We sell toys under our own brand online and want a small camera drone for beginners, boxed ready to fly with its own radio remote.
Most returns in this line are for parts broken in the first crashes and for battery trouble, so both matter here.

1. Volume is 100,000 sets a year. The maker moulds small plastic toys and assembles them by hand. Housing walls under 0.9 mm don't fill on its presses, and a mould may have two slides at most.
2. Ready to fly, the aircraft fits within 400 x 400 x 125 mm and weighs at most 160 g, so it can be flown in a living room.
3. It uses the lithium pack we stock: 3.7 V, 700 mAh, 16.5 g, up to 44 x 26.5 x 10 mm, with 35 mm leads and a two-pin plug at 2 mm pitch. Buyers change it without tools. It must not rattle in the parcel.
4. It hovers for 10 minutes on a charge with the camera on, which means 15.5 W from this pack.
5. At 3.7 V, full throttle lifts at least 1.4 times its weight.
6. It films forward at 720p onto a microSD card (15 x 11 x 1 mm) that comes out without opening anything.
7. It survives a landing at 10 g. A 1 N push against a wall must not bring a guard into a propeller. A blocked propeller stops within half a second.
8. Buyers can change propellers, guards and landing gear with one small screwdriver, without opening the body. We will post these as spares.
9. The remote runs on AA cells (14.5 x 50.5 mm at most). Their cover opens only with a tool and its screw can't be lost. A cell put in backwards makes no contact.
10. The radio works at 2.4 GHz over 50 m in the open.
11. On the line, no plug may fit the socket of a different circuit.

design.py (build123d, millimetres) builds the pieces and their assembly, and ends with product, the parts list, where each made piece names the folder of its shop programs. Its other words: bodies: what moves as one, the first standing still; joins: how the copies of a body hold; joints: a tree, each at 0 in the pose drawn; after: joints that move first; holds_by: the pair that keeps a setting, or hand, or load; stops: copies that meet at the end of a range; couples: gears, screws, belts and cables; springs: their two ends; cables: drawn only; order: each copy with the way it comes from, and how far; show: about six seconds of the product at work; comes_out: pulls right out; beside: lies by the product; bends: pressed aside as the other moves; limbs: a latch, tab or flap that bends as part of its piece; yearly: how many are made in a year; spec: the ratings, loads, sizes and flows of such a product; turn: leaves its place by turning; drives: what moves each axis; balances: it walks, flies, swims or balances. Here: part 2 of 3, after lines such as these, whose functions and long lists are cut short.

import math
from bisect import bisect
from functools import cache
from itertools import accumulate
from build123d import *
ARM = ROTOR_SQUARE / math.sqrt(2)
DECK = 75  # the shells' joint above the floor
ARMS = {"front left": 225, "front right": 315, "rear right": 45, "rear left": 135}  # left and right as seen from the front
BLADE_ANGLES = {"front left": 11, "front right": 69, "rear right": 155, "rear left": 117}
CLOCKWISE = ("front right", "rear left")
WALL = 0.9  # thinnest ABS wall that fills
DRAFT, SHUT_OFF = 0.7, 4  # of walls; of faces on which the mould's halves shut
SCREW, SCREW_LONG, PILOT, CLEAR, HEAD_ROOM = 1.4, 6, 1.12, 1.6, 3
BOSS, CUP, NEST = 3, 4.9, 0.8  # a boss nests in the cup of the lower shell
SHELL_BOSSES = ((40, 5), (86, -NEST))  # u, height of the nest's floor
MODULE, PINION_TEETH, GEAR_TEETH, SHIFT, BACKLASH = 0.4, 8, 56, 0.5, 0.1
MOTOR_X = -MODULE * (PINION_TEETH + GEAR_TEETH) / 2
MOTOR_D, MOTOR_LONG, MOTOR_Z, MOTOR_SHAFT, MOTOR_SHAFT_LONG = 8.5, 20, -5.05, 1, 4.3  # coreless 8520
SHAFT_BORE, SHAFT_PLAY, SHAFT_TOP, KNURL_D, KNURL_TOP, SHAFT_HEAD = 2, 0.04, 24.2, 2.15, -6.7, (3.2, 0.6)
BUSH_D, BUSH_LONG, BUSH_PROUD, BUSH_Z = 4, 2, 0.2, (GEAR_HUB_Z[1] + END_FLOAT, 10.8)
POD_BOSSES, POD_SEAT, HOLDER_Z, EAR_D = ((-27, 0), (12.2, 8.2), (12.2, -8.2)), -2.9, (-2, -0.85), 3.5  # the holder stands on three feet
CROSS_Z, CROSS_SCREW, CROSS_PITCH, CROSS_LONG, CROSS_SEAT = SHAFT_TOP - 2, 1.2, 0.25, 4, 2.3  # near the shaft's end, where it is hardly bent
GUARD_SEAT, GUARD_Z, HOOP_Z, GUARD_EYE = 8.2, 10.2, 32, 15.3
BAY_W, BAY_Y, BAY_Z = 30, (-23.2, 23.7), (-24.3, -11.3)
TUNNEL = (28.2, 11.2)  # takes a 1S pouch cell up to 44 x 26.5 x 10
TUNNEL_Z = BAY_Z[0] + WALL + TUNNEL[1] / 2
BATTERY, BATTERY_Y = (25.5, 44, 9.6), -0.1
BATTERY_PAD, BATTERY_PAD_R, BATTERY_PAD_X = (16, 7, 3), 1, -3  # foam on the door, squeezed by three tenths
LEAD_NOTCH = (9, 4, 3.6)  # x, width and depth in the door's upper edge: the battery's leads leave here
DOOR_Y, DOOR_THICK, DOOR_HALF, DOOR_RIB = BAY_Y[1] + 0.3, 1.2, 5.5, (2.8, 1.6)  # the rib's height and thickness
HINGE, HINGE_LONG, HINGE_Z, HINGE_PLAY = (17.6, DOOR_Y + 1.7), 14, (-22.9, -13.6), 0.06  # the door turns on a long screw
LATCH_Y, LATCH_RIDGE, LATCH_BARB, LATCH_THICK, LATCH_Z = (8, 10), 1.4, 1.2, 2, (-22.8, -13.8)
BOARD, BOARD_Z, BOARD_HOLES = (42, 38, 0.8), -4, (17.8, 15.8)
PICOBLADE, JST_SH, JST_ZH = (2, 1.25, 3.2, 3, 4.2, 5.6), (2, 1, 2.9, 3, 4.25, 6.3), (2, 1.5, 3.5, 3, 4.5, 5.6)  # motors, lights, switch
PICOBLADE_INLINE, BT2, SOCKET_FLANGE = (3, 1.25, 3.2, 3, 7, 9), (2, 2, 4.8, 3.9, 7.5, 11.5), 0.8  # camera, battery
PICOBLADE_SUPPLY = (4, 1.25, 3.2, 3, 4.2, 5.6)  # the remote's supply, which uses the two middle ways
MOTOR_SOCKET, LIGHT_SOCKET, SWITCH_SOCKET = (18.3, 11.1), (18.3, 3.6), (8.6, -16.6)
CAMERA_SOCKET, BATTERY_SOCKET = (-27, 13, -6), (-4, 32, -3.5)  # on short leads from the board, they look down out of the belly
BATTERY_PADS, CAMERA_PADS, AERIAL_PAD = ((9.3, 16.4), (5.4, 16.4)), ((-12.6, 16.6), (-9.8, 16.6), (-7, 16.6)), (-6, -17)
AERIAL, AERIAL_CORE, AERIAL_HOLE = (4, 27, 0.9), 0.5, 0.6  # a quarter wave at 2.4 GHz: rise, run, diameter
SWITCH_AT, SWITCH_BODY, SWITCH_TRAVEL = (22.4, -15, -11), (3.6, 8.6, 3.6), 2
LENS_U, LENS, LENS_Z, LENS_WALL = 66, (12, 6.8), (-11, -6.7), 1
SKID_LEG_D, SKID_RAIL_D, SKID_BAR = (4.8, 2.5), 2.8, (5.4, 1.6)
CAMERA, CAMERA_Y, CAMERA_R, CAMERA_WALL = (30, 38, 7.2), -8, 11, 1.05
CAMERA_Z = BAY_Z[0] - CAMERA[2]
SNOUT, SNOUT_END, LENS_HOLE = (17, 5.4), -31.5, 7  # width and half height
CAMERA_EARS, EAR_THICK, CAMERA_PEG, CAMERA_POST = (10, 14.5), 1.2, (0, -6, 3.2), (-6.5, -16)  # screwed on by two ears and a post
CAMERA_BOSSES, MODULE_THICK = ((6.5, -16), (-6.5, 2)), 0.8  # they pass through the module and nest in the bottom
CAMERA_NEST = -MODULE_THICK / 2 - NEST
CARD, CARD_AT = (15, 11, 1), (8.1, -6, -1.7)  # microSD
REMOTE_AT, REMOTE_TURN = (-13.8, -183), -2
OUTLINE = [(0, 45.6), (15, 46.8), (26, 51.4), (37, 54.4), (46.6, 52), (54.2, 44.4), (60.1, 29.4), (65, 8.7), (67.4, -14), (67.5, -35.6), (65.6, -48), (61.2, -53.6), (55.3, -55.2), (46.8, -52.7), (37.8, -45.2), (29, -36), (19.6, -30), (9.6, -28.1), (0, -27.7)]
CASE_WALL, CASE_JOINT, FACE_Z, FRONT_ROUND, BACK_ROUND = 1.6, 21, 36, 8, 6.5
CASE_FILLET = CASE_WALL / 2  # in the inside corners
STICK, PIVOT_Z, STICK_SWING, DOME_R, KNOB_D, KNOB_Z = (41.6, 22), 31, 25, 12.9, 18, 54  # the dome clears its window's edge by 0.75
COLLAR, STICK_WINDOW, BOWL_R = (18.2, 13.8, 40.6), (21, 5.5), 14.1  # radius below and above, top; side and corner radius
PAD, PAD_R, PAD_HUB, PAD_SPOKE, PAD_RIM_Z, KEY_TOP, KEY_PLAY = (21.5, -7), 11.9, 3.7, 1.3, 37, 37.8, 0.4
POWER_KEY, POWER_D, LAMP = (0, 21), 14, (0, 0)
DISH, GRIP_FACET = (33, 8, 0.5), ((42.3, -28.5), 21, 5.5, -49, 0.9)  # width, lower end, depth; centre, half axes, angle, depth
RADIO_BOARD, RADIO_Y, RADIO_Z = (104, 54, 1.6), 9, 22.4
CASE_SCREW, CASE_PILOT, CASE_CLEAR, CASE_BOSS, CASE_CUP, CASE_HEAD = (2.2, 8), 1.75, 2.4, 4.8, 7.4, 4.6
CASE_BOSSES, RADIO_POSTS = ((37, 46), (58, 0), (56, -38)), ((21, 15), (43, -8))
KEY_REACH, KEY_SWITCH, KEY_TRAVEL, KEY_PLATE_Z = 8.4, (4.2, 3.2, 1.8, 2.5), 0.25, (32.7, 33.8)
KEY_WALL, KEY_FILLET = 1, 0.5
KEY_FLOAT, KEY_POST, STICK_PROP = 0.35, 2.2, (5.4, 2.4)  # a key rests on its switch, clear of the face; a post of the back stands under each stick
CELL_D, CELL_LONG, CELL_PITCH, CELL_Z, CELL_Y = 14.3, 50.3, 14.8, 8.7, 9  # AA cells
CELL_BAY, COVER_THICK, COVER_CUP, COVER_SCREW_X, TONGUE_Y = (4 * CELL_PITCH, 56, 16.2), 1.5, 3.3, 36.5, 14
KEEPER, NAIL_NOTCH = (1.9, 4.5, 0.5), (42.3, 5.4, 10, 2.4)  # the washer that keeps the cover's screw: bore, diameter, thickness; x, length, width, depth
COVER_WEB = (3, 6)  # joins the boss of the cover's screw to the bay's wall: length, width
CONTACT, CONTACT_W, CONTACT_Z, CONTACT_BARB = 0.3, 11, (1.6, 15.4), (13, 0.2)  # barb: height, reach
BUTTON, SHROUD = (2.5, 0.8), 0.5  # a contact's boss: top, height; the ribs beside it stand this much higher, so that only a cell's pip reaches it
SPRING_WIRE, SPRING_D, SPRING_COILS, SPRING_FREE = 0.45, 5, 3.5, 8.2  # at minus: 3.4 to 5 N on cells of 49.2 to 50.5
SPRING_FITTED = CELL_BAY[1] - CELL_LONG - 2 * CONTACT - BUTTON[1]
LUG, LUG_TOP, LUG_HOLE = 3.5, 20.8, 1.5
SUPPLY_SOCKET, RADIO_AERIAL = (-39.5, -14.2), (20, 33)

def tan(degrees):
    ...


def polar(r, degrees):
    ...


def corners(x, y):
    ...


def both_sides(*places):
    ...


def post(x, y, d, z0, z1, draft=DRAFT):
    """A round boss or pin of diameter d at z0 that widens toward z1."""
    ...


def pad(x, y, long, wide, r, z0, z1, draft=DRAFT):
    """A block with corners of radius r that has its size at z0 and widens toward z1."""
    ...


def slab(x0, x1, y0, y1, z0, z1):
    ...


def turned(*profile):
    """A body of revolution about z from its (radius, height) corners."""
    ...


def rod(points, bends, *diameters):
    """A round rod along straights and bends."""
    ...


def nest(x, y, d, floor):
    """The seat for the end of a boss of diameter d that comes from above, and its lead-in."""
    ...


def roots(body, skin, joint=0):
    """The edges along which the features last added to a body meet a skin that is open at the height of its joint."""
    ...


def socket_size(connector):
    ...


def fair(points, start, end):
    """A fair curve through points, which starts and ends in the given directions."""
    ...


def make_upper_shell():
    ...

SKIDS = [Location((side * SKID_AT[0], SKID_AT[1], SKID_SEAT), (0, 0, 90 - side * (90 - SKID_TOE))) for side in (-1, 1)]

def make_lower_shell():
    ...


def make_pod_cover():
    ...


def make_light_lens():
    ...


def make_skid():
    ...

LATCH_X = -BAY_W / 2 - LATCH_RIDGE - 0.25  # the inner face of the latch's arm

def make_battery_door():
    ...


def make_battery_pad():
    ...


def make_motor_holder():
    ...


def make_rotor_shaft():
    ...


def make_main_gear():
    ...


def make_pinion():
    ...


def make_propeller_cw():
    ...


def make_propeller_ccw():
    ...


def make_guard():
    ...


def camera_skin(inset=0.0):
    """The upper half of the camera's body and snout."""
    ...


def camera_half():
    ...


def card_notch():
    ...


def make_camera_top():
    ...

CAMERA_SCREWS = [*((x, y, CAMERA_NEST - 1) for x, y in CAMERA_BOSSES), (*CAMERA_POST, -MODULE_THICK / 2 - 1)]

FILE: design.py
def make_camera_bottom():
    floor, seat = -CAMERA[2] + WALL / 2, -MODULE_THICK / 2
    with BuildPart() as bottom:
        add(mirror(camera_half(), about=Plane.XY, mode=Mode.PRIVATE))
        add([post(x, y, CUP, seat, floor) & mirror(camera_skin(WALL / 2), about=Plane.XY, mode=Mode.PRIVATE) for x, y in (*CAMERA_BOSSES, CAMERA_POST)])
        add([hole for x, y, z in CAMERA_SCREWS for hole in (post(x, y, CLEAR, seat, z, 0), post(x, y, HEAD_ROOM, z, floor - 1))], mode=Mode.SUBTRACT)
        add([hole for x, y in CAMERA_BOSSES for hole in nest(x, y, BOSS, CAMERA_NEST)], mode=Mode.SUBTRACT)
        add(card_notch(), mode=Mode.SUBTRACT)
    return bottom.part


# ---- Remote
@cache
def outline():
    return fair(OUTLINE, (1, 0), (-1, 0))


def contour(inset, z):
    """The remote's outline, drawn in by inset, at height z."""
    line = outline()
    steps = [k / 48 for k in range(49)]
    points = [line @ t + Vector((line % t).Y, -(line % t).X) * inset + Vector(0, 0, z) for t in steps]
    right = Edge.make_spline(points, [Vector(line.length, 0), Vector(-line.length, 0)], parameters=steps, scale=False)
    return Wire([right, right.mirror(Plane.YZ)])


@cache
def case_skin(flat_z, rounding, inset=0.0):
    """Half of the remote's body: drafted sides that roll over into the face or the back."""
    high, last = flat_z - CASE_JOINT, math.radians(78)
    side, sections = math.copysign(1, high), []
    for turn in (last * k / 7 for k in range(8)):
        rise = math.sin(turn) / math.sin(last)
        draw = rounding * (1 - math.cos(turn)) / (1 - math.cos(last)) + abs(high) * rise * tan(2)
        lean = math.atan2(rounding * math.sin(turn) / (1 - math.cos(last)), abs(high) * math.cos(turn) / math.sin(last))
        sections.append(contour(draw + inset * math.cos(lean), CASE_JOINT + high * rise - side * inset * math.sin(lean) / math.sin(math.atan2(rounding * math.sin(last) / (1 - math.cos(last)), abs(high) / math.tan(last)))))
    return Solid.make_loft(sections)


def grip_facets(inset=0.0):
    """The scoop in each grip: its steep outer side is the crease, and it runs out toward the inner edge."""
    (x, y), long, wide, angle, deep = GRIP_FACET
    with BuildPart() as facet:
        for z, half_axes, aside in ((FACE_Z + 0.1, (long, wide), 0), (FACE_Z - deep, (0.8 * long, 0.5 * wide), 0.33 * wide)):
            with BuildSketch(Plane(Vector(x, y, z - inset) + Vector(*polar(aside, angle + 90)))):
                Ellipse(*(axis + 0.7 * inset for axis in half_axes), rotation=angle)
        loft(ruled=True)
    return [facet.part, facet.part.mirror(Plane.YZ)]


def key_outlines(inset, corner=0.3):
    """The four keys of a pad and its hub, as the front shell leaves them open, drawn in by inset."""
    with BuildSketch() as keys:
        Circle(PAD_R - inset)
        Circle(PAD_HUB + PAD_SPOKE + inset, mode=Mode.SUBTRACT)
        for angle in (45, -45):
            Rectangle(30, PAD_SPOKE + 2 * inset, rotation=angle, mode=Mode.SUBTRACT)
        fillet(keys.vertices(), max(0.9 - inset, corner))
        Circle(PAD_HUB - inset)
    return keys.sketch


def keys(inset, z0, z1, corner=0.3):
    """The keys as drafted solids: their size at z0, narrowing up to z1."""
    low, high = key_outlines(inset, corner).faces(), key_outlines(inset + (z1 - z0) * tan(1), corner).faces()
    return [Solid.make_loft([a.outer_wire().translate((0, 0, z0)), high.sort_by_distance(a.center())[0].outer_wire().translate((0, 0, z1))], ruled=True) for a in low]


def stick_bowls(more=0.0):
    """The room for each stick's dome, under its collar."""
    r, top = BOWL_R + more, COLLAR[2] - 0.9
    bowl = turned((0, CASE_JOINT + 6), (r + 1.6, CASE_JOINT + 6), (r + 1.3, FACE_Z - 1.4), (r - 1.9, top - 0.6), (r - 2.9, top), (0, top))
    return [bowl.translate((x, y, 0)) for x, y in both_sides(STICK)]


def make_remote_front():
    foot, head, top = COLLAR
    side, corner = STICK_WINDOW
    wide, low, deep = DISH
    with BuildPart() as collar:
        with BuildSketch(Plane.XZ):
            with BuildLine():
                FilletPolyline((0, top), (head, top), (foot, FACE_Z - 1), (foot + 0.3, CASE_JOINT + 8), radius=(2, 8))
                Polyline((foot + 0.3, CASE_JOINT + 8), (0, CASE_JOINT + 8), (0, top))
            make_face()
        revolve(axis=Axis.Z)
    bosses = [post(x, y, CASE_BOSS, CASE_JOINT - NEST, FACE_Z) for x, y in both_sides(*CASE_BOSSES)]
    inside = case_skin(FACE_Z, FRONT_ROUND, CASE_WALL)
    with BuildPart() as room:
        add(inside)
        add([*bosses[:2], *[post(x, y, CASE_BOSS, RADIO_Z + RADIO_BOARD[2], FACE_Z) for x, y in both_sides(*RADIO_POSTS)]], mode=Mode.SUBTRACT)
        fillet(roots(room, inside, CASE_JOINT), CASE_FILLET)
        add([*grip_facets(CASE_WALL), *bosses[2:]], mode=Mode.SUBTRACT)  # these bosses merge with the side wall and the scoops
        add(stick_bowls())
        add([post(x, y, 2 * PAD_R + 3, PAD_RIM_Z - CASE_WALL - 0.9, CASE_JOINT + 8) for x, y in both_sides(PAD)])
    with BuildPart() as front:
        add(case_skin(FACE_Z, FRONT_ROUND))
        add([*grip_facets(), pad(0, low + 25, wide - 4, 46, wide, FACE_Z - deep, FACE_Z + 0.2, 76)], mode=Mode.SUBTRACT)
        add([collar.part.translate((x, y, 0)) for x, y in both_sides(STICK)])
        add([turned((0, 32), (PAD_R + 2.6, 32), (PAD_R + 2.5, FACE_Z - 0.3), (PAD_R + 1.2, PAD_RIM_Z), (0, PAD_RIM_Z)).translate((x, y, 0)) for x, y in both_sides(PAD)])
        add(room.part, mode=Mode.SUBTRACT)
        add([boss & slab(-80, 80, -80, 80, 0, CASE_JOINT) for boss in bosses])
        add([pad(x, y, side, side, corner, top - 3, top + 1, 0.5) for x, y in both_sides(STICK)], mode=Mode.SUBTRACT)
        with BuildSketch(Plane.XY.offset(FACE_Z - 3)):
            with Locations(*both_sides(PAD)):
                add(key_outlines(0))
            with Locations(POWER_KEY):
                Circle(POWER_D / 2 + KEY_PLAY)
            with Locations(LAMP):
                Circle(2.6)
        extrude(amount=5, mode=Mode.SUBTRACT)
        add([post(x, y, CASE_PILOT, CASE_JOINT - NEST, FACE_Z - 2.6, -0.5) for x, y in both_sides(*CASE_BOSSES)], mode=Mode.SUBTRACT)
        add([post(x, y, CASE_PILOT, RADIO_Z + RADIO_BOARD[2], FACE_Z - CASE_WALL - 0.2, -0.5) for x, y in both_sides(*RADIO_POSTS)], mode=Mode.SUBTRACT)
    return front.part


CELL_X = [(k - 1.5) * CELL_PITCH for k in range(4)]
CELL_ENDS = (CELL_Y - CELL_BAY[1] / 2, CELL_Y + CELL_BAY[1] / 2)
# x, width, end of the bay: two end contacts and a bridge on the near wall, two bridges on the far one
CONTACTS = [(CELL_X[0], CONTACT_W, 0), (CELL_X[3], CONTACT_W, 0), (0, CONTACT_W + CELL_PITCH, 0), (-CELL_PITCH, CONTACT_W + CELL_PITCH, 1), (CELL_PITCH, CONTACT_W + CELL_PITCH, 1)]
INWARD = (1, -1)  # from each end of the bay
PLUS_ENDS = [k % 2 for k in range(4)]  # the end toward which each cell's pip points


def contact_y(end):
    """The middle of the contacts' strip."""
    return CELL_ENDS[end] + INWARD[end] * CONTACT / 2


def cover_outline(more):
    with BuildSketch() as plan:
        with Locations((0, CELL_Y)):
            RectangleRounded(CELL_BAY[0] + 2.6 + 2 * more, CELL_BAY[1] + 2.4 + 2 * more, 1.5 + more)
        with Locations((COVER_SCREW_X - 3, CELL_Y)):
            SlotCenterToCenter(6, 9 + 2 * more)
    return plan.sketch


def cell_bay(more=0.0):
    """The room for the cells, with its roof's edges rounded, grown by more."""
    wide, long, roof = CELL_BAY
    with BuildPart() as room:
        add(pad(0, CELL_Y, wide - 0.2 + 2 * more, long - 0.2 + 2 * more, more and CASE_FILLET + more + 0.1, roof + more, 0, 0.5))
        fillet(room.edges().group_by(Axis.Z)[-1], CASE_FILLET + more)
    return room.part


def tongue_notches():
    return [pad(-CELL_BAY[0] / 2 - 0.45, CELL_Y + way * TONGUE_Y, 2.5, 6.6, 0, 6.5, 0, SHUT_OFF) for way in (-1, 1)]


def lug_slots():
    return [pad(x, CELL_ENDS[0] + 0.45, LUG + 0.8, 1.2, 0, CELL_BAY[2] + 3, CONTACT_Z[1] - 1, 0.5) for x, wide, end in CONTACTS[:2]]


def nail_notch(more=0.0):
    x, long, wide, deep = NAIL_NOTCH
    return pad(x, CELL_Y, long + 2 * more, wide + 2 * more, 2 + more, deep + more, 0, 3)


def pole_marks():
    """A plus and a minus in the roof over each cell."""
    roof, marks = CELL_BAY[2], []
    for x, end in zip(CELL_X, PLUS_ENDS):
        plus, minus = (CELL_Y - way * INWARD[end] * 16 for way in (1, -1))
        marks += [pad(x, y, a, b, 0, roof + 0.3, roof - 0.1, 10) for y, a, b in ((plus, 6, 1.2), (plus, 1.2, 6), (minus, 6, 1.2))]
    return marks


def make_remote_back():
    wide, long, roof = CELL_BAY
    places = both_sides(*CASE_BOSSES)
    seat, ledge = CASE_JOINT - NEST, COVER_THICK + CASE_WALL
    boss_top = COVER_CUP + CASE_WALL + 0.4
    with BuildPart() as room:
        add(case_skin(0, BACK_ROUND, CASE_WALL))
        extrude(cover_outline(CASE_WALL), amount=ledge, mode=Mode.SUBTRACT)
        add(cell_bay(CASE_WALL), mode=Mode.SUBTRACT)
        add([post(COVER_SCREW_X, CELL_Y, CASE_BOSS, 12.4, 0), post(COVER_SCREW_X, CELL_Y, CASE_CUP + 3, boss_top, 0), nail_notch(CASE_WALL)], mode=Mode.SUBTRACT)
        add(pad(wide / 2 + CASE_WALL, CELL_Y, *COVER_WEB, 0, boss_top, 0), mode=Mode.SUBTRACT)
        add([post(x, y, CASE_CUP, CASE_JOINT, 0) for x, y in places], mode=Mode.SUBTRACT)
    with BuildPart() as cells:
        add(cell_bay())
        add([pad(x, CELL_Y, 1.3, long - 16, 0, roof - 3, roof + 1, 0.5) for x in (-CELL_PITCH, 0, CELL_PITCH)], mode=Mode.SUBTRACT)
        depth = 2 * (CONTACT + BUTTON[1] + SHROUD)
        for y, edges in zip(CELL_ENDS, ((-wide / 2, -CELL_PITCH, CELL_PITCH, wide / 2), (-wide / 2, 0, wide / 2))):  # ribs whose grooves take the contacts, and which keep a reversed cell off plus
            add([pad(x, y, CELL_PITCH - CONTACT_W + 1.4, depth, 0, COVER_THICK + 0.2, roof + 1, 0.5) for x in edges], mode=Mode.SUBTRACT)
        add([pad(x, contact_y(end), w + 0.05, CONTACT + 0.1, 0, CONTACT_Z[1], 0, 0.5) for x, w, end in CONTACTS])
        add(pole_marks())
    with BuildPart() as back:
        add(case_skin(0, BACK_ROUND))
        add(room.part, mode=Mode.SUBTRACT)
        add(cells.part, mode=Mode.SUBTRACT)
        add([post(x, y, STICK_PROP[0], RADIO_Z - 0.15, 1) for x, y in both_sides(STICK)])
        add([post(x, y, STICK_PROP[1], CASE_WALL, RADIO_Z, 0.5) for x, y in both_sides(STICK)], mode=Mode.SUBTRACT)
        extrude(cover_outline(0.25), amount=COVER_THICK, mode=Mode.SUBTRACT)
        add([hole for x, y in places for hole in (post(x, y, CASE_BOSS + 0.15, seat, seat + 2, 2), post(x, y, CASE_CLEAR, seat - 3, seat + 1, 0), post(x, y, CASE_HEAD, seat - CASE_WALL, -1))], mode=Mode.SUBTRACT)
        add([*tongue_notches(), *lug_slots(), nail_notch(), post(COVER_SCREW_X, CELL_Y, CASE_PILOT, COVER_CUP, 11.2, -0.5), post(COVER_SCREW_X, CELL_Y, CASE_CUP + 0.3, COVER_CUP, 0)], mode=Mode.SUBTRACT)
        add(post(COVER_SCREW_X, CELL_Y, KEEPER[1] + 0.3, COVER_CUP + KEEPER[2] + 0.1, COVER_CUP - 1), mode=Mode.SUBTRACT)
    return back.part


def make_cell_cover():
    edge, ledge = -CELL_BAY[0] / 2 - 1.3, COVER_THICK + CASE_WALL
    with BuildPart() as cover:
        extrude(cover_outline(0), amount=COVER_THICK)
        add(post(COVER_SCREW_X, CELL_Y, CASE_CUP - 0.4, COVER_CUP, 1))
        for y in (CELL_Y - TONGUE_Y, CELL_Y + TONGUE_Y):
            with BuildSketch(Plane.XZ.offset(-y)):
                Polygon((edge, 1), (edge + 1.4, 1), (edge + 1.3, ledge + 1.2), (edge - 1.7, ledge + 1.2), (edge - 1.7, ledge + 0.4), (edge - 1.3, ledge + 0.1), (edge - 0.03, ledge + 0.1), (edge, COVER_THICK), align=None)
            extrude(amount=3, both=True)
        add([post(COVER_SCREW_X, CELL_Y, CASE_HEAD, COVER_CUP - 1.2, 0), post(COVER_SCREW_X, CELL_Y, CASE_CLEAR, 0, COVER_CUP, 0)], mode=Mode.SUBTRACT)
    return cover.part


CONTACT_HOLE_Z = 13.6


def barb():
    """A barb's corners: out from the strip's edge, and up."""
    high, reach = CONTACT_BARB
    return [(0, high), (reach, high + 0.1), (0, high + 1.5)]


def contact(places, lug):
    """A strip with a boss for each cell, lying flat: y is its height in the bay. A boss meets a cell's pip, or seats a spring."""
    (across, proud), (low, high) = BUTTON, CONTACT_Z
    with BuildPart() as strip:
        with BuildSketch():
            with Locations((0, low)):
                Rectangle(places[-1] - places[0] + CONTACT_W, high - low, align=(Align.CENTER, Align.MIN))
                if lug:
                    Rectangle(LUG, LUG_TOP - low, align=(Align.CENTER, Align.MIN))
            for way in (-1, 1):  # barbs, which bite into the grooves
                Polygon(*[(way * (places[-1] + CONTACT_W / 2 + x), y) for x, y in barb()][::way], align=None)
            with Locations((0, LUG_TOP - LUG / 2 if lug else CONTACT_HOLE_Z)):
                Circle(LUG_HOLE / 2, mode=Mode.SUBTRACT)
        extrude(amount=CONTACT)
        add([post(x, CELL_Z, across, CONTACT + proud, CONTACT, 45) for x in places])
        add([post(x, CELL_Z, across, proud, 0, 45) for x in places], mode=Mode.SUBTRACT)
    return strip.part


def make_bridge_contact():
    return contact((-CELL_PITCH / 2, CELL_PITCH / 2), False)


def make_end_contact():
    return contact((0,), True)


def make_cell_spring():
    with BuildPart() as spring:
        with BuildSketch():
            Circle(SPRING_D / 2)
            Circle(SPRING_D / 2 - SPRING_WIRE, mode=Mode.SUBTRACT)
        extrude(amount=SPRING_FITTED)
    return spring.part


LEVER = (4, 3, 8, 15)  # the stick unit's lever: diameter, across its flats, from and to, above the pivot
DOME_SWEEP, STEM_R = 80, 3.2


def make_stick_cap():
    d, flats, start, end = LEVER
    top, r = KNOB_Z - PIVOT_Z, KNOB_D / 2
    dome = lambda radius, angle: polar(radius, 90 - angle)
    with BuildPart() as cap:
        with BuildSketch(Plane.XZ):
            with BuildLine():
                outer = [dome(DOME_R, a) for a in (DOME_SWEEP, 45, 14)]
                inner = [dome(DOME_R - 1.2, a) for a in (15.2, 45, math.degrees(math.acos(outer[0][1] / (DOME_R - 1.2))))]
                Polyline((0, start), (STEM_R - 0.1, start), inner[0])
                ThreePointArc(*inner)
                Line(inner[2], outer[0])
                ThreePointArc(*outer)
                Polyline(outer[2], (STEM_R, top - 4.4), (r - 1, top - 2.6))
                ThreePointArc((r - 1, top - 2.6), (r, top - 1.3), (r - 1.4, top))
                TangentArc((0, top - 1), (r - 1.4, top), tangent=(1, 0))
                Line((0, top - 1), (0, start))
            make_face()
        revolve(axis=Axis.Z)
        with BuildSketch(Plane.XY.offset(start)):
            Circle(d / 2 - 0.03)
            Rectangle(flats - 0.04, d, mode=Mode.INTERSECT)
        extrude(amount=end - start, mode=Mode.SUBTRACT)
        add([post(0, 0, 2.4, top - 2.8, end - 1), post(0, 0, 2.8, start + 0.6, start, 50)], mode=Mode.SUBTRACT)
    return cap.part


SWITCH_TOP, PAD_PIVOT = RADIO_Z + RADIO_BOARD[2] + KEY_SWITCH[3], RADIO_Z + RADIO_BOARD[2] + KEY_POST / 2
KEY_PLACES = [polar(KEY_REACH, 90 * k) for k in range(4)]


def make_key_pad():
    """Four keys and a hub on one plate. It rocks on a pivot under the hub, so a key closes only its own switch."""
    low, high = KEY_PLATE_Z
    with BuildPart() as key_pad:
        add(post(0, 0, 2 * PAD_R + 1.6, low, high, 0))
        add(keys(KEY_PLAY, high - 0.1, KEY_TOP))
        chamfer(key_pad.edges().group_by(Axis.Z)[-1], 0.25)
        fillet([edge for wire in key_pad.faces().filter_by(Plane.XY).group_by(Axis.Z)[1][0].inner_wires() for edge in wire.edges()], KEY_FILLET)
        with BuildPart(mode=Mode.SUBTRACT) as hollows:
            add(keys(KEY_PLAY + KEY_WALL, low, KEY_TOP - 1.1, KEY_FILLET + 0.1))
            fillet(hollows.edges().group_by(Axis.Z)[-1], KEY_FILLET)
        add([post(x, y, KEY_POST, SWITCH_TOP, KEY_TOP - 0.8, 0.5) for x, y in KEY_PLACES])
        with BuildSketch(Plane.XZ):  # the pivot, which stands on the board
            with BuildLine():
                r = KEY_POST / 2
                CenterArc((0, PAD_PIVOT), r, -90, 90)
                Polyline((r, PAD_PIVOT), (r + 0.12, KEY_TOP - 0.8), (0, KEY_TOP - 0.8), (0, PAD_PIVOT - r))
            make_face()
        revolve(axis=Axis.Z)
    return key_pad.part


def make_power_key():
    r, under, top = POWER_D / 2, FACE_Z - CASE_WALL - KEY_FLOAT, PAD_RIM_Z
    with BuildPart() as key:
        with BuildSketch(Plane.XZ):
            with BuildLine():
                Polyline((0, top - 0.8), (0, SWITCH_TOP), (1.1, SWITCH_TOP), (1.2, top - 2), (r - 1.3, top - 1.5), (r - 1.2, under - 1), (r + 1.3, under - 1), (r + 1.3, under), (r, under), (r - 0.05, top - 0.6))
                TangentArc((r - 0.05, top - 0.6), (r - 0.9, top), tangent=(0, 1))
                TangentArc((0, top - 0.8), (r - 0.9, top), tangent=(1, 0))
            make_face()
        revolve(axis=Axis.Z)
    return key.part


# ---- Bare circuit boards
BOARD_CORNER, RADIO_CORNER = 2.5, 6


def make_flight_board():
    with BuildPart() as board:
        with BuildSketch():
            RectangleRounded(*BOARD[:2], BOARD_CORNER)
            with Locations(*corners(*BOARD_HOLES)):
                Circle(CLEAR / 2, mode=Mode.SUBTRACT)
            with Locations(AERIAL_PAD):
                Circle(AERIAL_HOLE / 2, mode=Mode.SUBTRACT)
        extrude(amount=BOARD[2])
    return board.part


def make_remote_board():
    with BuildPart() as board:
        with BuildSketch():
            with Locations((0, RADIO_Y)):
                RectangleRounded(*RADIO_BOARD[:2], RADIO_CORNER)
            with Locations(*both_sides(*RADIO_POSTS)):
                Circle(CASE_CLEAR / 2, mode=Mode.SUBTRACT)
            with Locations(*both_sides((LED_PITCH / 2, LAMP[1]))):
                Circle(0.45, mode=Mode.SUBTRACT)
            with Locations(RADIO_AERIAL):
                Circle(AERIAL_HOLE / 2, mode=Mode.SUBTRACT)
        extrude(amount=RADIO_BOARD[2])
    return board.part


# ---- Bought parts
def make_tapping_screw(d, long):
    r, head = d / 2, 0.95 * d
    with BuildPart() as screw:
        add(turned((0, -long), (0.1 * d, -long), (r, 0.8 * d - long), (r, 0), (head, 0), (head, 0.48 * d), (0.65 * d, 0.83 * d), (0, 0.83 * d)))
        add([pad(0, 0, a * d, b * d, 0, 0.35 * d, d, 8) for a, b in ((0.9, 0.16), (0.16, 0.9))], mode=Mode.SUBTRACT)
    return screw.part


def make_propeller_screw():
    r = CROSS_SCREW / 2
    with BuildPart() as screw:
        add(turned((0, -CROSS_LONG), (r - 0.12, -CROSS_LONG), (r, 0.12 - CROSS_LONG), (r, 0), (1.1, 0), (1.1, 0.4), (0.8, 0.7), (0, 0.7)))
        add([slab(-a, a, -b, b, 0.3, 1) for a, b in ((0.6, 0.12), (0.12, 0.6))], mode=Mode.SUBTRACT)
    return screw.part


def make_bush():
    r, bore = BUSH_D / 2, SHAFT_BORE / 2
    return turned((bore + 0.1, 0), (r - 0.15, 0), (r, 0.2), (r, BUSH_LONG - 0.2), (r - 0.15, BUSH_LONG), (bore + 0.1, BUSH_LONG), (bore, BUSH_LONG - 0.1), (bore, 0.1))


def make_screw_keeper():
    bore, across, thick = KEEPER
    return turned((bore / 2, 0), (across / 2, 0), (across / 2, thick), (bore / 2, thick))


def make_aerial():
    rise, run, d = AERIAL
    with BuildPart() as aerial:
        add([rod([(0, 0, 0), (0, 0, rise), (run, 0, rise)], 2.7, d), post(0, 0, AERIAL_CORE, 0, -1.8, 0)])
    return aerial.part


def make_motor_can():
    """Steel can, fixed magnet and brush cap."""
    r, bore = MOTOR_D / 2, MOTOR_SHAFT / 2 + 0.02
    return turned((bore, 0), (r - 0.3, 0), (r, 0.3), (r, MOTOR_LONG - 0.2), (r - 0.2, MOTOR_LONG), (0, MOTOR_LONG), (0, 17.8), (r - 0.4, 17.8), (r - 0.4, 1.2), (3, 1.2), (3, 14.5), (bore, 14.5))


def make_motor_rotor():
    """Shaft, commutator and self-supporting coil."""
    r = MOTOR_SHAFT / 2
    return turned((0, -MOTOR_SHAFT_LONG), (r, -MOTOR_SHAFT_LONG), (r, 14.55), (1.5, 14.55), (1.5, 15), (3.2, 15), (3.2, 2), (3.65, 2), (3.65, 16), (0.9, 16), (0.9, 17.75), (0, 17.75))


LED_LEADS, LED_PITCH = 4, 2.54


def make_led(d, high):
    with BuildPart() as led:
        add(post(0, 0, d, 0, high, 0))
        fillet(led.edges().group_by(Axis.Z)[-1], d / 2 - 0.15)
        add([post(0, 0, d + 0.8, 0, 1, 0), *[slab(x - 0.25, x + 0.25, -0.25, 0.25, -LED_LEADS, 0) for x in (-LED_PITCH / 2, LED_PITCH / 2)]])
    return led.part


def plug_body(connector, more=0.0):
    (wide, long), mated = socket_size(connector), connector[-1]
    side, half = wide / 2 - 0.5, long / 2 - 0.6
    with BuildPart() as body:
        add(slab(-side - more, side + more, -half - more, half + more, 1, mated))
        add([slab(side - 0.1, side + 0.25 + more, y - 0.3 - more, y + 0.3 + more, 1, mated) for y in (0.6 - half, half - 0.6)])  # keys
    return body.part


def make_socket(connector, flange=0.0):
    wide, long = socket_size(connector)
    with BuildPart() as socket:
        Box(wide, long, connector[-2], align=(Align.CENTER, Align.CENTER, Align.MIN))
        if flange:
            Box(wide + 2 * flange, long + 2 * flange, flange, align=(Align.CENTER, Align.CENTER, Align.MIN))
        add(plug_body(connector, 0.02), mode=Mode.SUBTRACT)
    return socket.part


def make_plug(connector):
    (wide, long), mated = socket_size(connector), connector[-1]
    with BuildPart() as plug:
        add([plug_body(connector), slab(0.5 - wide / 2, wide / 2 - 0.25, -long / 2, long / 2, mated - 0.7, mated)])
    return plug.part


def make_battery():
    with BuildPart() as cell:
        Box(*BATTERY, align=(Align.CENTER, Align.CENTER, Align.MIN))
        fillet(cell.edges().filter_by(Axis.Y), 2)
        fillet(cell.faces().filter_by(Axis.Y).edges(), 0.8)
    return cell.part


def make_switch_case():
    with BuildPart() as case:
        Box(*SWITCH_BODY, align=(Align.CENTER, Align.CENTER, Align.MIN))
        add([slab(-0.2, 0.2, y - 0.3, y + 0.3, SWITCH_BODY[2], SWITCH_BODY[2] + 2) for y in (-2.5, 0, 2.5)])
        add([slab(-1.35, 1.35, -2.5 - SWITCH_TRAVEL / 2, 2.5 + SWITCH_TRAVEL / 2, 0.35, 2.05), slab(-0.8, 0.8, -0.8 - SWITCH_TRAVEL / 2, 0.8 + SWITCH_TRAVEL / 2, -1, 1)], mode=Mode.SUBTRACT)
    return case.part


def make_switch_slider():
    with BuildPart() as slider:
        add([slab(-1.3, 1.3, -2.5, 2.5, 0.4, 2), slab(-0.75, 0.75, -0.75, 0.75, -3.5, 0.4)])
    return slider.part


def make_camera_module():
    """Board, lens in its holder, processor and card socket."""
    half, (x, y, z) = MODULE_THICK / 2, CARD_AT
    with BuildPart() as module:
        with BuildSketch(Plane.XY.offset(-half)):
            with Locations((0, -7)):
                RectangleRounded(25, 26, 5)
            with Locations(*CAMERA_BOSSES):
                Circle(BOSS / 2 + 0.1, mode=Mode.SUBTRACT)
            with Locations(CAMERA_POST):
                Circle(CLEAR / 2, mode=Mode.SUBTRACT)
        extrude(amount=MODULE_THICK)
        add([slab(-4, 4, -24.5, -19, -4, 4), slab(-9, -2.5, -13, -6.5, half, half + 1), slab(x - CARD[0] / 2 - 1, 12.5, y - CARD[1] / 2 - 0.8, y + CARD[1] / 2 + 0.8, z - 0.3, -half)])
        add(slab(x - CARD[0] / 2, 13, y - CARD[1] / 2 - 0.02, y + CARD[1] / 2 + 0.02, z + 0.01, z + CARD[2] - 0.01), mode=Mode.SUBTRACT)
        r, end = LENS_HOLE / 2 - 0.1, -SNOUT_END
        add(turned((0, 24), (r, 24), (r, end), (r - 0.8, end), (1.4, end - 1), (0, end - 0.7)).rotate(Axis.X, 90))
    return module.part


def make_memory_card():
    with BuildPart() as card:
        with BuildSketch():
            RectangleRounded(*CARD[:2], 0.8)
        extrude(amount=CARD[2])
    return card.part


def pivot_pin(d, long, axis):
    return Solid.make_cylinder(d / 2, long, Plane(-axis.direction * long / 2, z_dir=axis.direction))


def make_stick_unit():
    """Frame and two potentiometers, about the pivot."""
    foot = RADIO_Z + RADIO_BOARD[2] - PIVOT_Z
    with BuildPart() as unit:
        add([slab(-6.5, 6.5, -6.5, 6.5, foot, 3), slab(-9.3, -6.5, -4.5, 4.5, foot, 3.5), slab(-4.5, 4.5, -9.3, -6.5, foot, 3.5)])
        add([slab(-5.3, 5.3, -5.3, 5.3, foot + 2, 4), pivot_pin(2.05, 13, Axis.X)], mode=Mode.SUBTRACT)
    return unit.part


def make_stick_yoke():
    with BuildPart() as yoke:
        add([slab(-5.2, 5.2, -3.5, 3.5, -1.5, 1.5), pivot_pin(2, 12.8, Axis.X)])
        add([slab(-3.4, 3.4, -2.05, 2.05, -2, 2), pivot_pin(1.55, 7, Axis.Y)], mode=Mode.SUBTRACT)
    return yoke.part


def make_stick_lever():
    d, flats, start, end = LEVER
    with BuildPart() as lever:
        add([post(0, 0, d, -2, start, 0), pivot_pin(1.5, 6.8, Axis.Y)])
        with BuildSketch(Plane.XY.offset(start)):
            Circle(d / 2)
            Rectangle(flats, d + 1, mode=Mode.INTERSECT)
        extrude(amount=end - start)
    return lever.part


def make_key_switch():
    with BuildPart() as case:
        Box(*KEY_SWITCH[:3], align=(Align.CENTER, Align.CENTER, Align.MIN))
    return case.part


def make_key_button():
    return turned((0, KEY_SWITCH[2]), (1.4, KEY_SWITCH[2]), (1.1, KEY_SWITCH[3]), (0, KEY_SWITCH[3]))


def make_cell():
    r = CELL_D / 2
    return turned((0, 0), (r - 0.4, 0), (r, 0.5), (r, CELL_LONG - 1.7), (r - 0.4, CELL_LONG - 1.2), (2.55, CELL_LONG - 1.2), (2.55, CELL_LONG), (0, CELL_LONG))


# ---- Where everything stands
AIRFRAME = Location((0, 0, DECK))
PODS = [AIRFRAME * Location((0, 0, 0), (0, 0, angle)) * Location((ARM, 0, 0)) for angle in ARMS.values()]
ROTORS = [Location(place.position, (0, 0, BLADE_ANGLES[name])) for name, place in zip(ARMS, PODS)]
CAMERA_AT = AIRFRAME * Location((0, 0, CAMERA_Z))
REMOTE = Location((*REMOTE_AT, 0), (0, 0, REMOTE_TURN))
BOARD_TOP, RADIO_TOP = BOARD_Z + BOARD[2], RADIO_Z + RADIO_BOARD[2]
MOTOR_SOCKETS, LIGHT_SOCKETS = ([(math.copysign(x, p.position.X), math.copysign(y, p.position.Y)) for p in PODS] for x, y in (MOTOR_SOCKET, LIGHT_SOCKET))
KEY_SWITCHES = [(x + a, y + b) for x, y in both_sides(PAD) for a, b in KEY_PLACES] + [POWER_KEY]
LIGHT_Z = LENS_Z[1] + LENS_WALL + 1
UP, DOWN, UPWARD = (0, 0, 1), (0, 0, -1), (180, 0, 0)
# The first way of each connector lies toward its own +y
MOTOR_PLUGS = [AIRFRAME * Location((x, y, BOARD_TOP), (0, 0, 180 * (y < 0))) for x, y in MOTOR_SOCKETS]
LIGHT_PLUGS = [AIRFRAME * Location((x, y, BOARD_TOP), (0, 0, 180 * (x < 0))) for x, y in LIGHT_SOCKETS]
SWITCH_PLUG = AIRFRAME * Location((*SWITCH_SOCKET, BOARD_TOP), (0, 0, 90))
CAMERA_PLUG, BATTERY_PLUG = AIRFRAME * Location(CAMERA_SOCKET, UPWARD), AIRFRAME * Location(BATTERY_SOCKET, (180, 0, -90))

SUPPLY_PLUG = REMOTE * Location((*SUPPLY_SOCKET, RADIO_Z), UPWARD)


def bay_floor(y):
    """The height of the battery bay's floor, which falls toward the tail with its draft."""
    return TUNNEL_Z - TUNNEL[1] / 2 + (BAY_Y[1] - y) * tan(0.5)


def in_bay(x, y):
    return AIRFRAME * Location((x, y, bay_floor(y)), (-0.5, 0, 0))


def on_wall(x, end, high=0.0, proud=0.0):
    """A place on an end wall of the remote's cell bay: y is up, and z points into the bay."""
    return REMOTE * Location((x, CELL_ENDS[end], high), (0, 0, 180 * (1 - end))) * Location((0, -proud, 0), (90, 0, 0))


SPRINGS = [on_wall(x, 1 - end, CELL_Z, CONTACT) for x, end in zip(CELL_X, PLUS_ENDS)]


if __name__ == "__main__":
    pod_cover, holder, bush, can, armature = make_pod_cover(), make_motor_holder(), make_bush(), make_motor_can(), make_motor_rotor()
    pinion, gear, shaft, guard, skid, lens = make_pinion(), make_main_gear(), make_rotor_shaft(), make_guard(), make_skid(), make_light_lens()
    clockwise, anticlockwise, side_screw = make_propeller_cw(), make_propeller_ccw(), make_propeller_screw()
    screw, case_screw, light = make_tapping_screw(SCREW, SCREW_LONG), make_tapping_screw(*CASE_SCREW), make_led(3, 5.16)
    socket, plug, light_socket, light_plug = make_socket(PICOBLADE), make_plug(PICOBLADE), make_socket(JST_SH), make_plug(JST_SH)
    key_switch, key_button, spring = make_key_switch(), make_key_button(), make_cell_spring()
    stick_unit, stick_yoke, stick_lever, stick_cap, key_pad = make_stick_unit(), make_stick_yoke(), make_stick_lever(), make_stick_cap(), make_key_pad()
    bridge, end_contact, cell, aerial = make_bridge_contact(), make_end_contact(), make_cell(), make_aerial()
    assembly = Compound(children=[
        AIRFRAME * make_lower_shell(),  # Lower shell-1
        AIRFRAME * make_upper_shell(),  # Upper shell-1
        *[place * pod_cover for place in PODS],  # Pod cover
        *[place * holder for place in PODS],  # Motor holder
        *[place * Location((0, 0, z)) * bush for place in PODS for z in BUSH_Z],  # Bush
        *[place * Location((MOTOR_X, 0, MOTOR_Z)) * can for place in PODS],  # Motor can
        *[place * Location((MOTOR_X, 0, MOTOR_Z)) * armature for place in PODS],  # Motor rotor
        *[place * Location((MOTOR_X, 0, 0)) * pinion for place in PODS],  # Pinion
        *[place * gear for place in PODS],  # Main gear
        *[place * shaft for place in ROTORS],  # Rotor shaft
        *[place * clockwise for name, place in zip(ARMS, ROTORS) if name in CLOCKWISE],  # Clockwise propeller
        *[place * anticlockwise for name, place in zip(ARMS, ROTORS) if name not in CLOCKWISE],  # Anticlockwise propeller
        *[place * Location((0, -CROSS_SEAT, CROSS_Z), (90, 0, 0)) * side_screw for place in ROTORS],  # Propeller screw
        *[place * guard for place in PODS],  # Guard
        *[place * Location((GUARD_EYE, 0, GUARD_Z)) * screw for place in PODS],  # Guard screw
        *[place * Location((x, y, POD_SEAT - WALL), UPWARD) * screw for place in PODS for x, y in POD_BOSSES],  # Pod screw
        *[place * Location((u - ARM, 0, seat - WALL), UPWARD) * screw for place in PODS for u, seat in SHELL_BOSSES],  # Shell screw
        *[place * Location((LENS_U - ARM, 0, 0)) * lens for place in PODS],  # Light lens
        *[place * Location((LENS_U - ARM, 0, LIGHT_Z), UPWARD) * light for place in PODS[:2]],  # Front light
        *[place * Location((LENS_U - ARM, 0, LIGHT_Z), UPWARD) * light for place in PODS[2:]],  # Rear light
        AIRFRAME * Location((0, 0, BOARD_Z)) * make_flight_board(),  # Flight board-1
        *[AIRFRAME * Location((x, y, BOARD_TOP)) * screw for x, y in corners(*BOARD_HOLES)],  # Board screw
        *[place * socket for place in MOTOR_PLUGS],  # Board socket
        *[place * plug for place in MOTOR_PLUGS],  # Lead plug
        SUPPLY_PLUG * make_socket(PICOBLADE_SUPPLY),  # Supply socket-1
        SUPPLY_PLUG * make_plug(PICOBLADE_SUPPLY),  # Supply plug-1
        *[place * light_socket for place in LIGHT_PLUGS],  # Light socket
        *[place * light_plug for place in LIGHT_PLUGS],  # Light plug
        SWITCH_PLUG * make_socket(JST_ZH),  # Switch socket-1
        SWITCH_PLUG * make_plug(JST_ZH),  # Switch plug-1
        CAMERA_PLUG * make_socket(PICOBLADE_INLINE, SOCKET_FLANGE),  # Camera socket-1
        CAMERA_PLUG * make_plug(PICOBLADE_INLINE),  # Camera plug-1
        AIRFRAME * Location((*AERIAL_PAD, BOARD_TOP), (0, 0, -25)) * aerial,  # Aerial-1
        AIRFRAME * Location(SWITCH_AT) * make_switch_case(),  # Switch case-1
        AIRFRAME * Location(SWITCH_AT) * Location((0, -SWITCH_TRAVEL / 2, 0)) * make_switch_slider(),  # Switch slider-1
        in_bay(0, BATTERY_Y) * make_battery(),  # Battery-1
        BATTERY_PLUG * make_plug(BT2),  # Battery plug-1
        BATTERY_PLUG * make_socket(BT2, SOCKET_FLANGE),  # Battery socket-1
        AIRFRAME * make_battery_door(),  # Battery door-1
        AIRFRAME * Location((BATTERY_PAD_X, DOOR_Y, sum(HINGE_Z) / 2), (90, 0, 0)) * make_battery_pad(),  # Battery pad-1
        AIRFRAME * Location((*HINGE, BAY_Z[0]), UPWARD) * make_tapping_screw(SCREW, HINGE_LONG),  # Hinge screw-1
        *[AIRFRAME * place * skid for place in SKIDS],  # Skid
        *[AIRFRAME * place * Location((0, 0, -SKID_BAR[1]), UPWARD) * screw for place in SKIDS],  # Skid screw
        CAMERA_AT * make_camera_top(),  # Camera top-1
        CAMERA_AT * make_camera_bottom(),  # Camera bottom-1
        CAMERA_AT * make_camera_module(),  # Camera module-1
        CAMERA_AT * Location(CARD_AT) * make_memory_card(),  # Memory card-1
        *[CAMERA_AT * Location(at, UPWARD) * screw for at in CAMERA_SCREWS[:2]],  # Camera screw
        *[CAMERA_AT * Location(at, UPWARD) * screw for at in (*[(x, y, 0) for x, y in both_sides(CAMERA_EARS)], CAMERA_SCREWS[2])],  # Mount screw
        REMOTE * make_remote_back(),  # Remote back-1
        REMOTE * make_remote_front(),  # Remote front-1
        *[REMOTE * Location((x, y, CASE_JOINT - NEST - CASE_WALL), UPWARD) * case_screw for x, y in both_sides(*CASE_BOSSES)],  # Case screw
        REMOTE * Location((0, 0, RADIO_Z)) * make_remote_board(),  # Remote board-1
        *[REMOTE * Location((x, y, RADIO_Z), UPWARD) * case_screw for x, y in both_sides(*RADIO_POSTS)],  # Remote board screw
        *[REMOTE * Location((x, y, PIVOT_Z)) * stick_unit for x, y in both_sides(STICK)],  # Stick unit
        *[REMOTE * Location((x, y, PIVOT_Z)) * stick_yoke for x, y in both_sides(STICK)],  # Stick yoke
        *[REMOTE * Location((x, y, PIVOT_Z)) * stick_lever for x, y in both_sides(STICK)],  # Stick lever
        *[REMOTE * Location((x, y, PIVOT_Z)) * stick_cap for x, y in both_sides(STICK)],  # Stick cap
        *[REMOTE * Location((x, y, 0)) * key_pad for x, y in both_sides(PAD)],  # Key pad
        REMOTE * Location((*POWER_KEY, 0)) * make_power_key(),  # Power key-1
        *[REMOTE * Location((x, y, RADIO_TOP)) * key_switch for x, y in KEY_SWITCHES],  # Key switch
        *[REMOTE * Location((x, y, RADIO_TOP)) * key_button for x, y in KEY_SWITCHES],  # Key switch button
        REMOTE * Location((*LAMP, RADIO_TOP + LED_LEADS - 1.2)) * make_led(5, 8.6),  # Indicator-1
        REMOTE * Location((*RADIO_AERIAL, RADIO_TOP), (0, 0, 180)) * aerial,  # Aerial-2
        *[on_wall(x, end) * end_contact for x, wide, end in CONTACTS[:2]],  # End contact
        *[on_wall(x, end) * bridge for x, wide, end in CONTACTS[2:]],  # Bridge contact
        *[place * spring for place in SPRINGS],  # Cell spring
        *[place * Location((0, 0, SPRING_FITTED)) * cell for place in SPRINGS],  # Cell
        REMOTE * make_cell_cover(),  # Cell cover-1
        REMOTE * Location((COVER_SCREW_X, CELL_Y, COVER_CUP - 1.2), UPWARD) * case_screw,  # Cover screw-1
        REMOTE * Location((COVER_SCREW_X, CELL_Y, COVER_CUP)) * make_screw_keeper(),  # Screw keeper-1
    ])


def spot(place, x=0.0, y=0.0, z=0.0):
    return [round(c, 3) for c in (place * Location((x, y, z))).position]


def heading(place, x, y, z):
    return [round(c, 4) for c in (Vector(*spot(place, 100 * x, 100 * y, 100 * z)) - Vector(*spot(place))).normalized()]


def copies(name, count, first=1):
    return [f"{name}-{k}" for k in range(first, first + count)]


def put(names, way, travel):
    return {"put": names if isinstance(names, list) else [names], "from": list(way), "travel": travel}


def wire(d, colour, *stations):
    """A lead through stations (place, point, direction), each on the frame unless it names another body."""
    return {"d": d, "finish": f"{colour} plastic", "through": [[body[0] if body else "frame", spot(place, *point), heading(place, *way)] for place, point, way, *body in stations]}


MOTOR_LEAD, SIGNAL_LEAD, BATTERY_LEAD = 0.8, 0.6, 1.5  # over the insulation: AWG 26, 30 and 22


def plug_way(place, connector, n, way=UP):
    """Where lead n leaves a plug."""
    ways, pitch, *_, mated = connector
    return place, (0, pitch * ((ways - 1) / 2 - n), mated), way


def socket_way(place, connector, n):
    """Where lead n leaves the back of a socket."""
    return place, (*plug_way(place, connector, n)[1][:2], 0), DOWN


def arm_leads(k):
    """Two leads to the motor and two to the light, each pair from a plug of its own."""
    place, out, can_top = PODS[k], (1, 0, 0), MOTOR_Z + MOTOR_LONG
    side = math.copysign(1, (place.inverse() * MOTOR_PLUGS[k]).position.Y)
    leads = []
    for n, colour in enumerate(("red", "blue") if list(ARMS)[k] in CLOCKWISE else ("white", "black")):
        v, close = side * (3.1 + 0.9 * n), side * (0.9 * n - 0.45)
        leads.append(wire(MOTOR_LEAD, colour, plug_way(MOTOR_PLUGS[k], PICOBLADE, n), (place, (32 - ARM, v + side * 2, 8), out), (place, (56 - ARM, v + side, 6), out), (place, (86 - ARM, v, 5), out), (place, (POD_BOSSES[0][0] - 1, v - side * 0.5, 6), out),
                          (place, (MOTOR_X - 7.8, close + side, 7.6), (1, -side * 0.3, 0.3)), (place, (MOTOR_X - 4.9, close, 11.2), UP), (place, (MOTOR_X - 4.9, close, can_top - 0.4), UP),
                          (place, (MOTOR_X - 2.9, close, can_top + 1.6), out), (place, (MOTOR_X - 0.9, close, can_top), (0.3, 0, -1))))
    for n, colour in enumerate(("red", "black")):
        end = LENS_U - ARM + LED_PITCH * (0.5 - n)
        leads.append(wire(SIGNAL_LEAD, colour, plug_way(LIGHT_PLUGS[k], JST_SH, n), (place, (27 - ARM, side * (9.6 + 0.8 * n), 7.5), out), (place, (48 - ARM, side * (6.6 + 0.8 * n), 4), out), (place, (end - 4, side * (1.5 - n), 3 - 1.5 * n), (1, -side * 0.3, 0)), (place, (end, 0, LIGHT_Z + LED_LEADS), DOWN)))
    return leads


def belly_leads():
    leads, (x, y, z), notch_x = [], SWITCH_AT, LEAD_NOTCH[0]
    plug_x, plug_y, _ = BATTERY_SOCKET
    for n, colour in enumerate(("red", "black")):
        across, (pad_x, pad_y) = 0.8 - 1.6 * n, BATTERY_PADS[n]
        # The battery's leads, about 35 long, leave through the door's notch and hang in a loop under the plug
        leads.append(wire(BATTERY_LEAD, colour, (AIRFRAME, (notch_x + across, BATTERY_Y + BATTERY[1] / 2, -15.2), (0, 1, 0)), (AIRFRAME, (notch_x + across, DOOR_Y + 3, -15.2), (0, 1, 0)),
                          (AIRFRAME, (notch_x + across, plug_y + 1, -20.5), DOWN), (AIRFRAME, ((notch_x + plug_x) / 2, plug_y + 0.5 + across, -26.5), (-1, 0, 0)),
                          (AIRFRAME, (plug_x + 1 - 2 * n, plug_y, -20), UP), (*plug_way(BATTERY_PLUG, BT2, n, DOWN), "battery plug")))
        leads.append(wire(BATTERY_LEAD, colour, socket_way(BATTERY_PLUG, BT2, n), (AIRFRAME, ((plug_x + pad_x) / 2 + across, (plug_y + pad_y) / 2 + across, 5.5), (pad_x - plug_x, pad_y - plug_y, 0)), (AIRFRAME, (pad_x, pad_y, BOARD_TOP), DOWN)))
        leads.append(wire(SIGNAL_LEAD, colour, plug_way(SWITCH_PLUG, JST_ZH, n), (AIRFRAME, (16, y - 1 - n, 7 - n), (1, 0, 0)), (AIRFRAME, (x, y + 2.5 * (1 - n), 1), DOWN), (AIRFRAME, (x, y + 2.5 * (1 - n), z + SWITCH_BODY[2] + 2), DOWN)))
    for n, colour in enumerate(("red", "black", "yellow")):
        grip, (pad_x, pad_y), (socket_x, socket_y, _) = CAMERA_Y + SIGNAL_LEAD * (n - 1), CAMERA_PADS[n], CAMERA_SOCKET
        leads.append(wire(SIGNAL_LEAD, colour, socket_way(CAMERA_PLUG, PICOBLADE_INLINE, n), (AIRFRAME, ((socket_x + pad_x) / 2, pad_y + 1 + n, 3 + 0.7 * n), (1, 0, 0)), (AIRFRAME, (pad_x, pad_y, BOARD_TOP), DOWN)))
        leads.append(wire(SIGNAL_LEAD, colour, plug_way(CAMERA_PLUG, PICOBLADE_INLINE, n), (AIRFRAME, (socket_x + 3, grip + 12, -29 - 0.7 * n), (0.2, -1, -0.3)),
                          (CAMERA_AT, (-CAMERA[0] / 2 - 1, grip, SIGNAL_LEAD / 2), (1, 0, 0)), (CAMERA_AT, (-12.5, grip, SIGNAL_LEAD / 2), (1, 0, 0))))
    return leads


def remote_leads():
    """From the lugs to the supply plug. 70 mm of each lie in a loop in the left grip, so the halves can lie apart while it is plugged in."""
    leads, (x, y), z = [], SUPPLY_SOCKET, LUG_TOP - LUG / 2
    for n, colour in enumerate(("red", "black")):
        lug = CONTACTS[n][0]
        leads.append(wire(MOTOR_LEAD, colour, (REMOTE, (lug, CELL_ENDS[0] + CONTACT, z), (0, 1, 0)), (REMOTE, (lug - 5, -12 + 2 * n, z), (-1, 0.3 * (1 - n), 0)), (REMOTE, (-33, -8 + 2 * n, z), (-1, 0.3, 0)),
                          (REMOTE, (-48 - n, -12, 11), (0, -1, -0.2)), (REMOTE, (-50 - n, -28, 9), (0, -1, 0)), (REMOTE, (-45, -34 - n, 9), (1, 0, 0)), (REMOTE, (x + n, -25, 8), (0, 1, 0)), plug_way(SUPPLY_PLUG, PICOBLADE, n, DOWN)))
    return leads


def moulded(folder, material="ABS", finish="white plastic"):
    return {"folder": folder, "material": material, "finish": finish}


def bought(name, finish, grams, **more):
    return {"bought": name, "finish": finish, "grams": grams, **more}


RED, GREY = "#b3121f plastic", "#77787a plastic"
MOTOR = "coreless brushed DC motor 8520, 15000 rpm/V, 3.7 V 2.2 A, 1 mm shaft with knurled end"
SLIDE_SWITCH, STICK_UNIT, TACT_SWITCH = "slide switch SS-12D00, 0.5 A", "joystick unit, two 10k potentiometers, spring centred or with throttle brake", "tactile switch 4.2 x 3.2 with silicone dome, 50 mA"
CONNECTOR, CAMERA_CONNECTOR = "connector PicoBlade 1.25, two ways, 2.5 A on AWG 26", "connector PicoBlade 1.25, three ways, wire to wire"
SUPPLY_CONNECTOR = "connector PicoBlade 1.25, four ways, 2.5 A on AWG 26"
LIGHT_CONNECTOR, SWITCH_CONNECTOR = "connector JST SH 1.0, two ways, 1 A", "connector JST ZH 1.5, two ways, 1 A"
BATTERY_CONNECTOR = "battery connector BT2.0, two ways at 2 mm, 9 A"
SMALL_SCREW, LARGE_SCREW = {"bought": f"TAPPING {SCREW}x{SCREW_LONG}"}, {"bought": "TAPPING {}x{}".format(*CASE_SCREW)}
PROPELLERS = ["Anticlockwise propeller-1", "Clockwise propeller-1", "Anticlockwise propeller-2", "Clockwise propeller-2"]
LIGHTS = [*copies("Front light", 2), *copies("Rear light", 2)]
BOARD_SOCKETS = [*copies("Board socket", 4), *copies("Light socket", 4), "Switch socket-1"]
HANDS = ("left", "right")
EACH_ARM = [(k + 1, name, place) for k, (name, place) in enumerate(zip(ARMS, PODS))]
RATIO = GEAR_TEETH / PINION_TEETH
PAD_ROCK = round(math.degrees(KEY_TRAVEL / KEY_REACH), 1)
LATCH_ROOT, LATCH_LIFT = (LATCH_X - LATCH_THICK / 2, DOOR_Y - 0.7), 5.8
PLUG_PULL = 20  # the battery is unplugged before its door is opened
SPRING_SEATS = ["Bridge contact-2", "Bridge contact-1", "Bridge contact-3", "End contact-2"]


def spin(turns, more=(), fast=1.0):
    """Every rotor turned in its own sense; those named turn faster, which tilts or yaws the aircraft."""
    return {f"{name} rotor": round(360 * turns * (fast if name in more else 1)) * (-1 if name in CLOCKWISE else 1) for name in ARMS}


product = {
    "name": "Toy camera quadcopter with remote",
    "yearly": 100000,
    "pieces": {
        "Lower shell": moulded("lower_shell"),
        "Upper shell": moulded("upper_shell"),
        "Pod cover": moulded("pod_cover"),
        "Motor holder": moulded("motor_holder"),
        "Pinion": moulded("pinion", "PA6"),
        "Main gear": moulded("main_gear", "acetal (POM)"),
        "Rotor shaft": {"folder": "rotor_shaft", "material": "stainless steel 304", "finish": "stainless steel", "threads": [{"male": False, "d": CROSS_SCREW, "pitch": CROSS_PITCH, "from": [0, -1, CROSS_Z], "to": [0, 1, CROSS_Z]}]},
        "Clockwise propeller": moulded("propeller_cw", "PP"),
        "Anticlockwise propeller": moulded("propeller_ccw", "PP", GREY),
        "Guard": moulded("guard", "PP"),
        "Skid": moulded("skid", "PP"),
        "Light lens": moulded("light_lens", "PC", "clear"),
        "Battery door": moulded("battery_door"),
        "Battery pad": {"folder": "battery_pad", "material": "foam", "finish": "black rubber"},
        "Camera top": moulded("camera_top", finish=GREY),
        "Camera bottom": moulded("camera_bottom", finish=GREY),
        "Flight board": {"folder": "flight_board", "material": "FR4", "finish": "red plastic"},
        "Remote front": moulded("remote_front"),
        "Remote back": moulded("remote_back"),
        "Cell cover": moulded("cell_cover"),
        "Stick cap": moulded("stick_cap", finish=RED),
        "Key pad": moulded("key_pad", finish=RED),
        "Power key": moulded("power_key", finish=RED),
        "Bridge contact": {"folder": "bridge_contact", "material": "steel DC01", "finish": "nickel"},
        "End contact": {"folder": "end_contact", "material": "steel DC01", "finish": "nickel"},
        "Cell spring": {"folder": "cell_spring", "material": "spring steel", "finish": "nickel"},
        "Remote board": {"folder": "remote_board", "material": "FR4", "finish": "green plastic"},
        "Bush": bought("sintered bronze bush 2 x 4 x 2, sized, chamfered and filled with synthetic oil that ABS bears", "bronze", 0.13, material="sintered bronze"),
        "Motor can": bought(MOTOR, "nickel", 4.1),
        "Motor rotor": bought(MOTOR, "copper", 0.7),
        "Propeller screw": bought("pan head screw M1.2 x 4, cross recess, with locking patch", "zinc steel", 0.05, threads=[{"male": True, "d": CROSS_SCREW, "pitch": CROSS_PITCH, "from": [0, 0, 0], "to": [0, 0, -CROSS_LONG]}]),
        "Guard screw": {**SMALL_SCREW, "finish": "blackened steel"},
        **dict.fromkeys(("Pod screw", "Shell screw", "Board screw", "Skid screw", "Camera screw", "Mount screw"), SMALL_SCREW),
        **dict.fromkeys(("Case screw", "Remote board screw", "Cover screw"), LARGE_SCREW),
        "Screw keeper": bought("nylon retaining washer for a 2.2 screw, 1.9 x 4.5 x 0.5", "white plastic", 0.01, material="PA6"),
        "Hinge screw": {"bought": f"TAPPING {SCREW}x{HINGE_LONG}"},
        "Aerial": bought("wire aerial 2.4 GHz, insulated copper, 31 mm", "grey plastic", 0.07),
        "Front light": {"bought": "LED 3", "finish": "red plastic"},
        "Rear light": {"bought": "LED 3", "finish": "green plastic"},
        "Indicator": {"bought": "LED 5", "finish": "#70101c plastic"},
        "Board socket": bought(CONNECTOR, "#efe8d4 plastic", 0.06),
        "Lead plug": bought(CONNECTOR, "white plastic", 0.03),
        "Supply socket": bought(SUPPLY_CONNECTOR, "#efe8d4 plastic", 0.09),
        "Supply plug": bought(SUPPLY_CONNECTOR, "white plastic", 0.05),
        "Light socket": bought(LIGHT_CONNECTOR, "#efe8d4 plastic", 0.05),
        "Light plug": bought(LIGHT_CONNECTOR, "white plastic", 0.02),
        "Switch socket": bought(SWITCH_CONNECTOR, "#efe8d4 plastic", 0.08),
        "Switch plug": bought(SWITCH_CONNECTOR, "white plastic", 0.04),
        "Camera socket": bought(CAMERA_CONNECTOR, "#efe8d4 plastic", 0.12),
        "Camera plug": bought(CAMERA_CONNECTOR, "white plastic", 0.04),
        "Switch case": bought(SLIDE_SWITCH, "nickel", 0.25),
        "Switch slider": bought(SLIDE_SWITCH, "black plastic", 0.03),
        "Battery": bought("lithium polymer pouch cell 3.7 V 700 mAh 20 C, with protection circuit and thermistor", "aluminium", 16.5),
        "Battery plug": bought(BATTERY_CONNECTOR, "white plastic", 0.1),
        "Battery socket": bought(BATTERY_CONNECTOR, "white plastic", 0.15),
        "Camera module": bought("camera module 1280 x 720 with lens and push-push microSD socket, 3.7 V 0.5 W", "black plastic", 2.6),
        "Memory card": bought("microSD card 1 GB", "black plastic", 0.25),
        "Stick unit": bought(STICK_UNIT, "nickel", 3.5),
        "Stick yoke": bought(STICK_UNIT, "black plastic", 0.3),
        "Stick lever": bought(STICK_UNIT, "black plastic", 0.3),
        "Key switch": bought(TACT_SWITCH, "nickel", 0.06),
        "Key switch button": bought(TACT_SWITCH, "black rubber", 0.01, material="silicone"),
        "Cell": {"bought": "CELL AA", "grams": 23},
    },
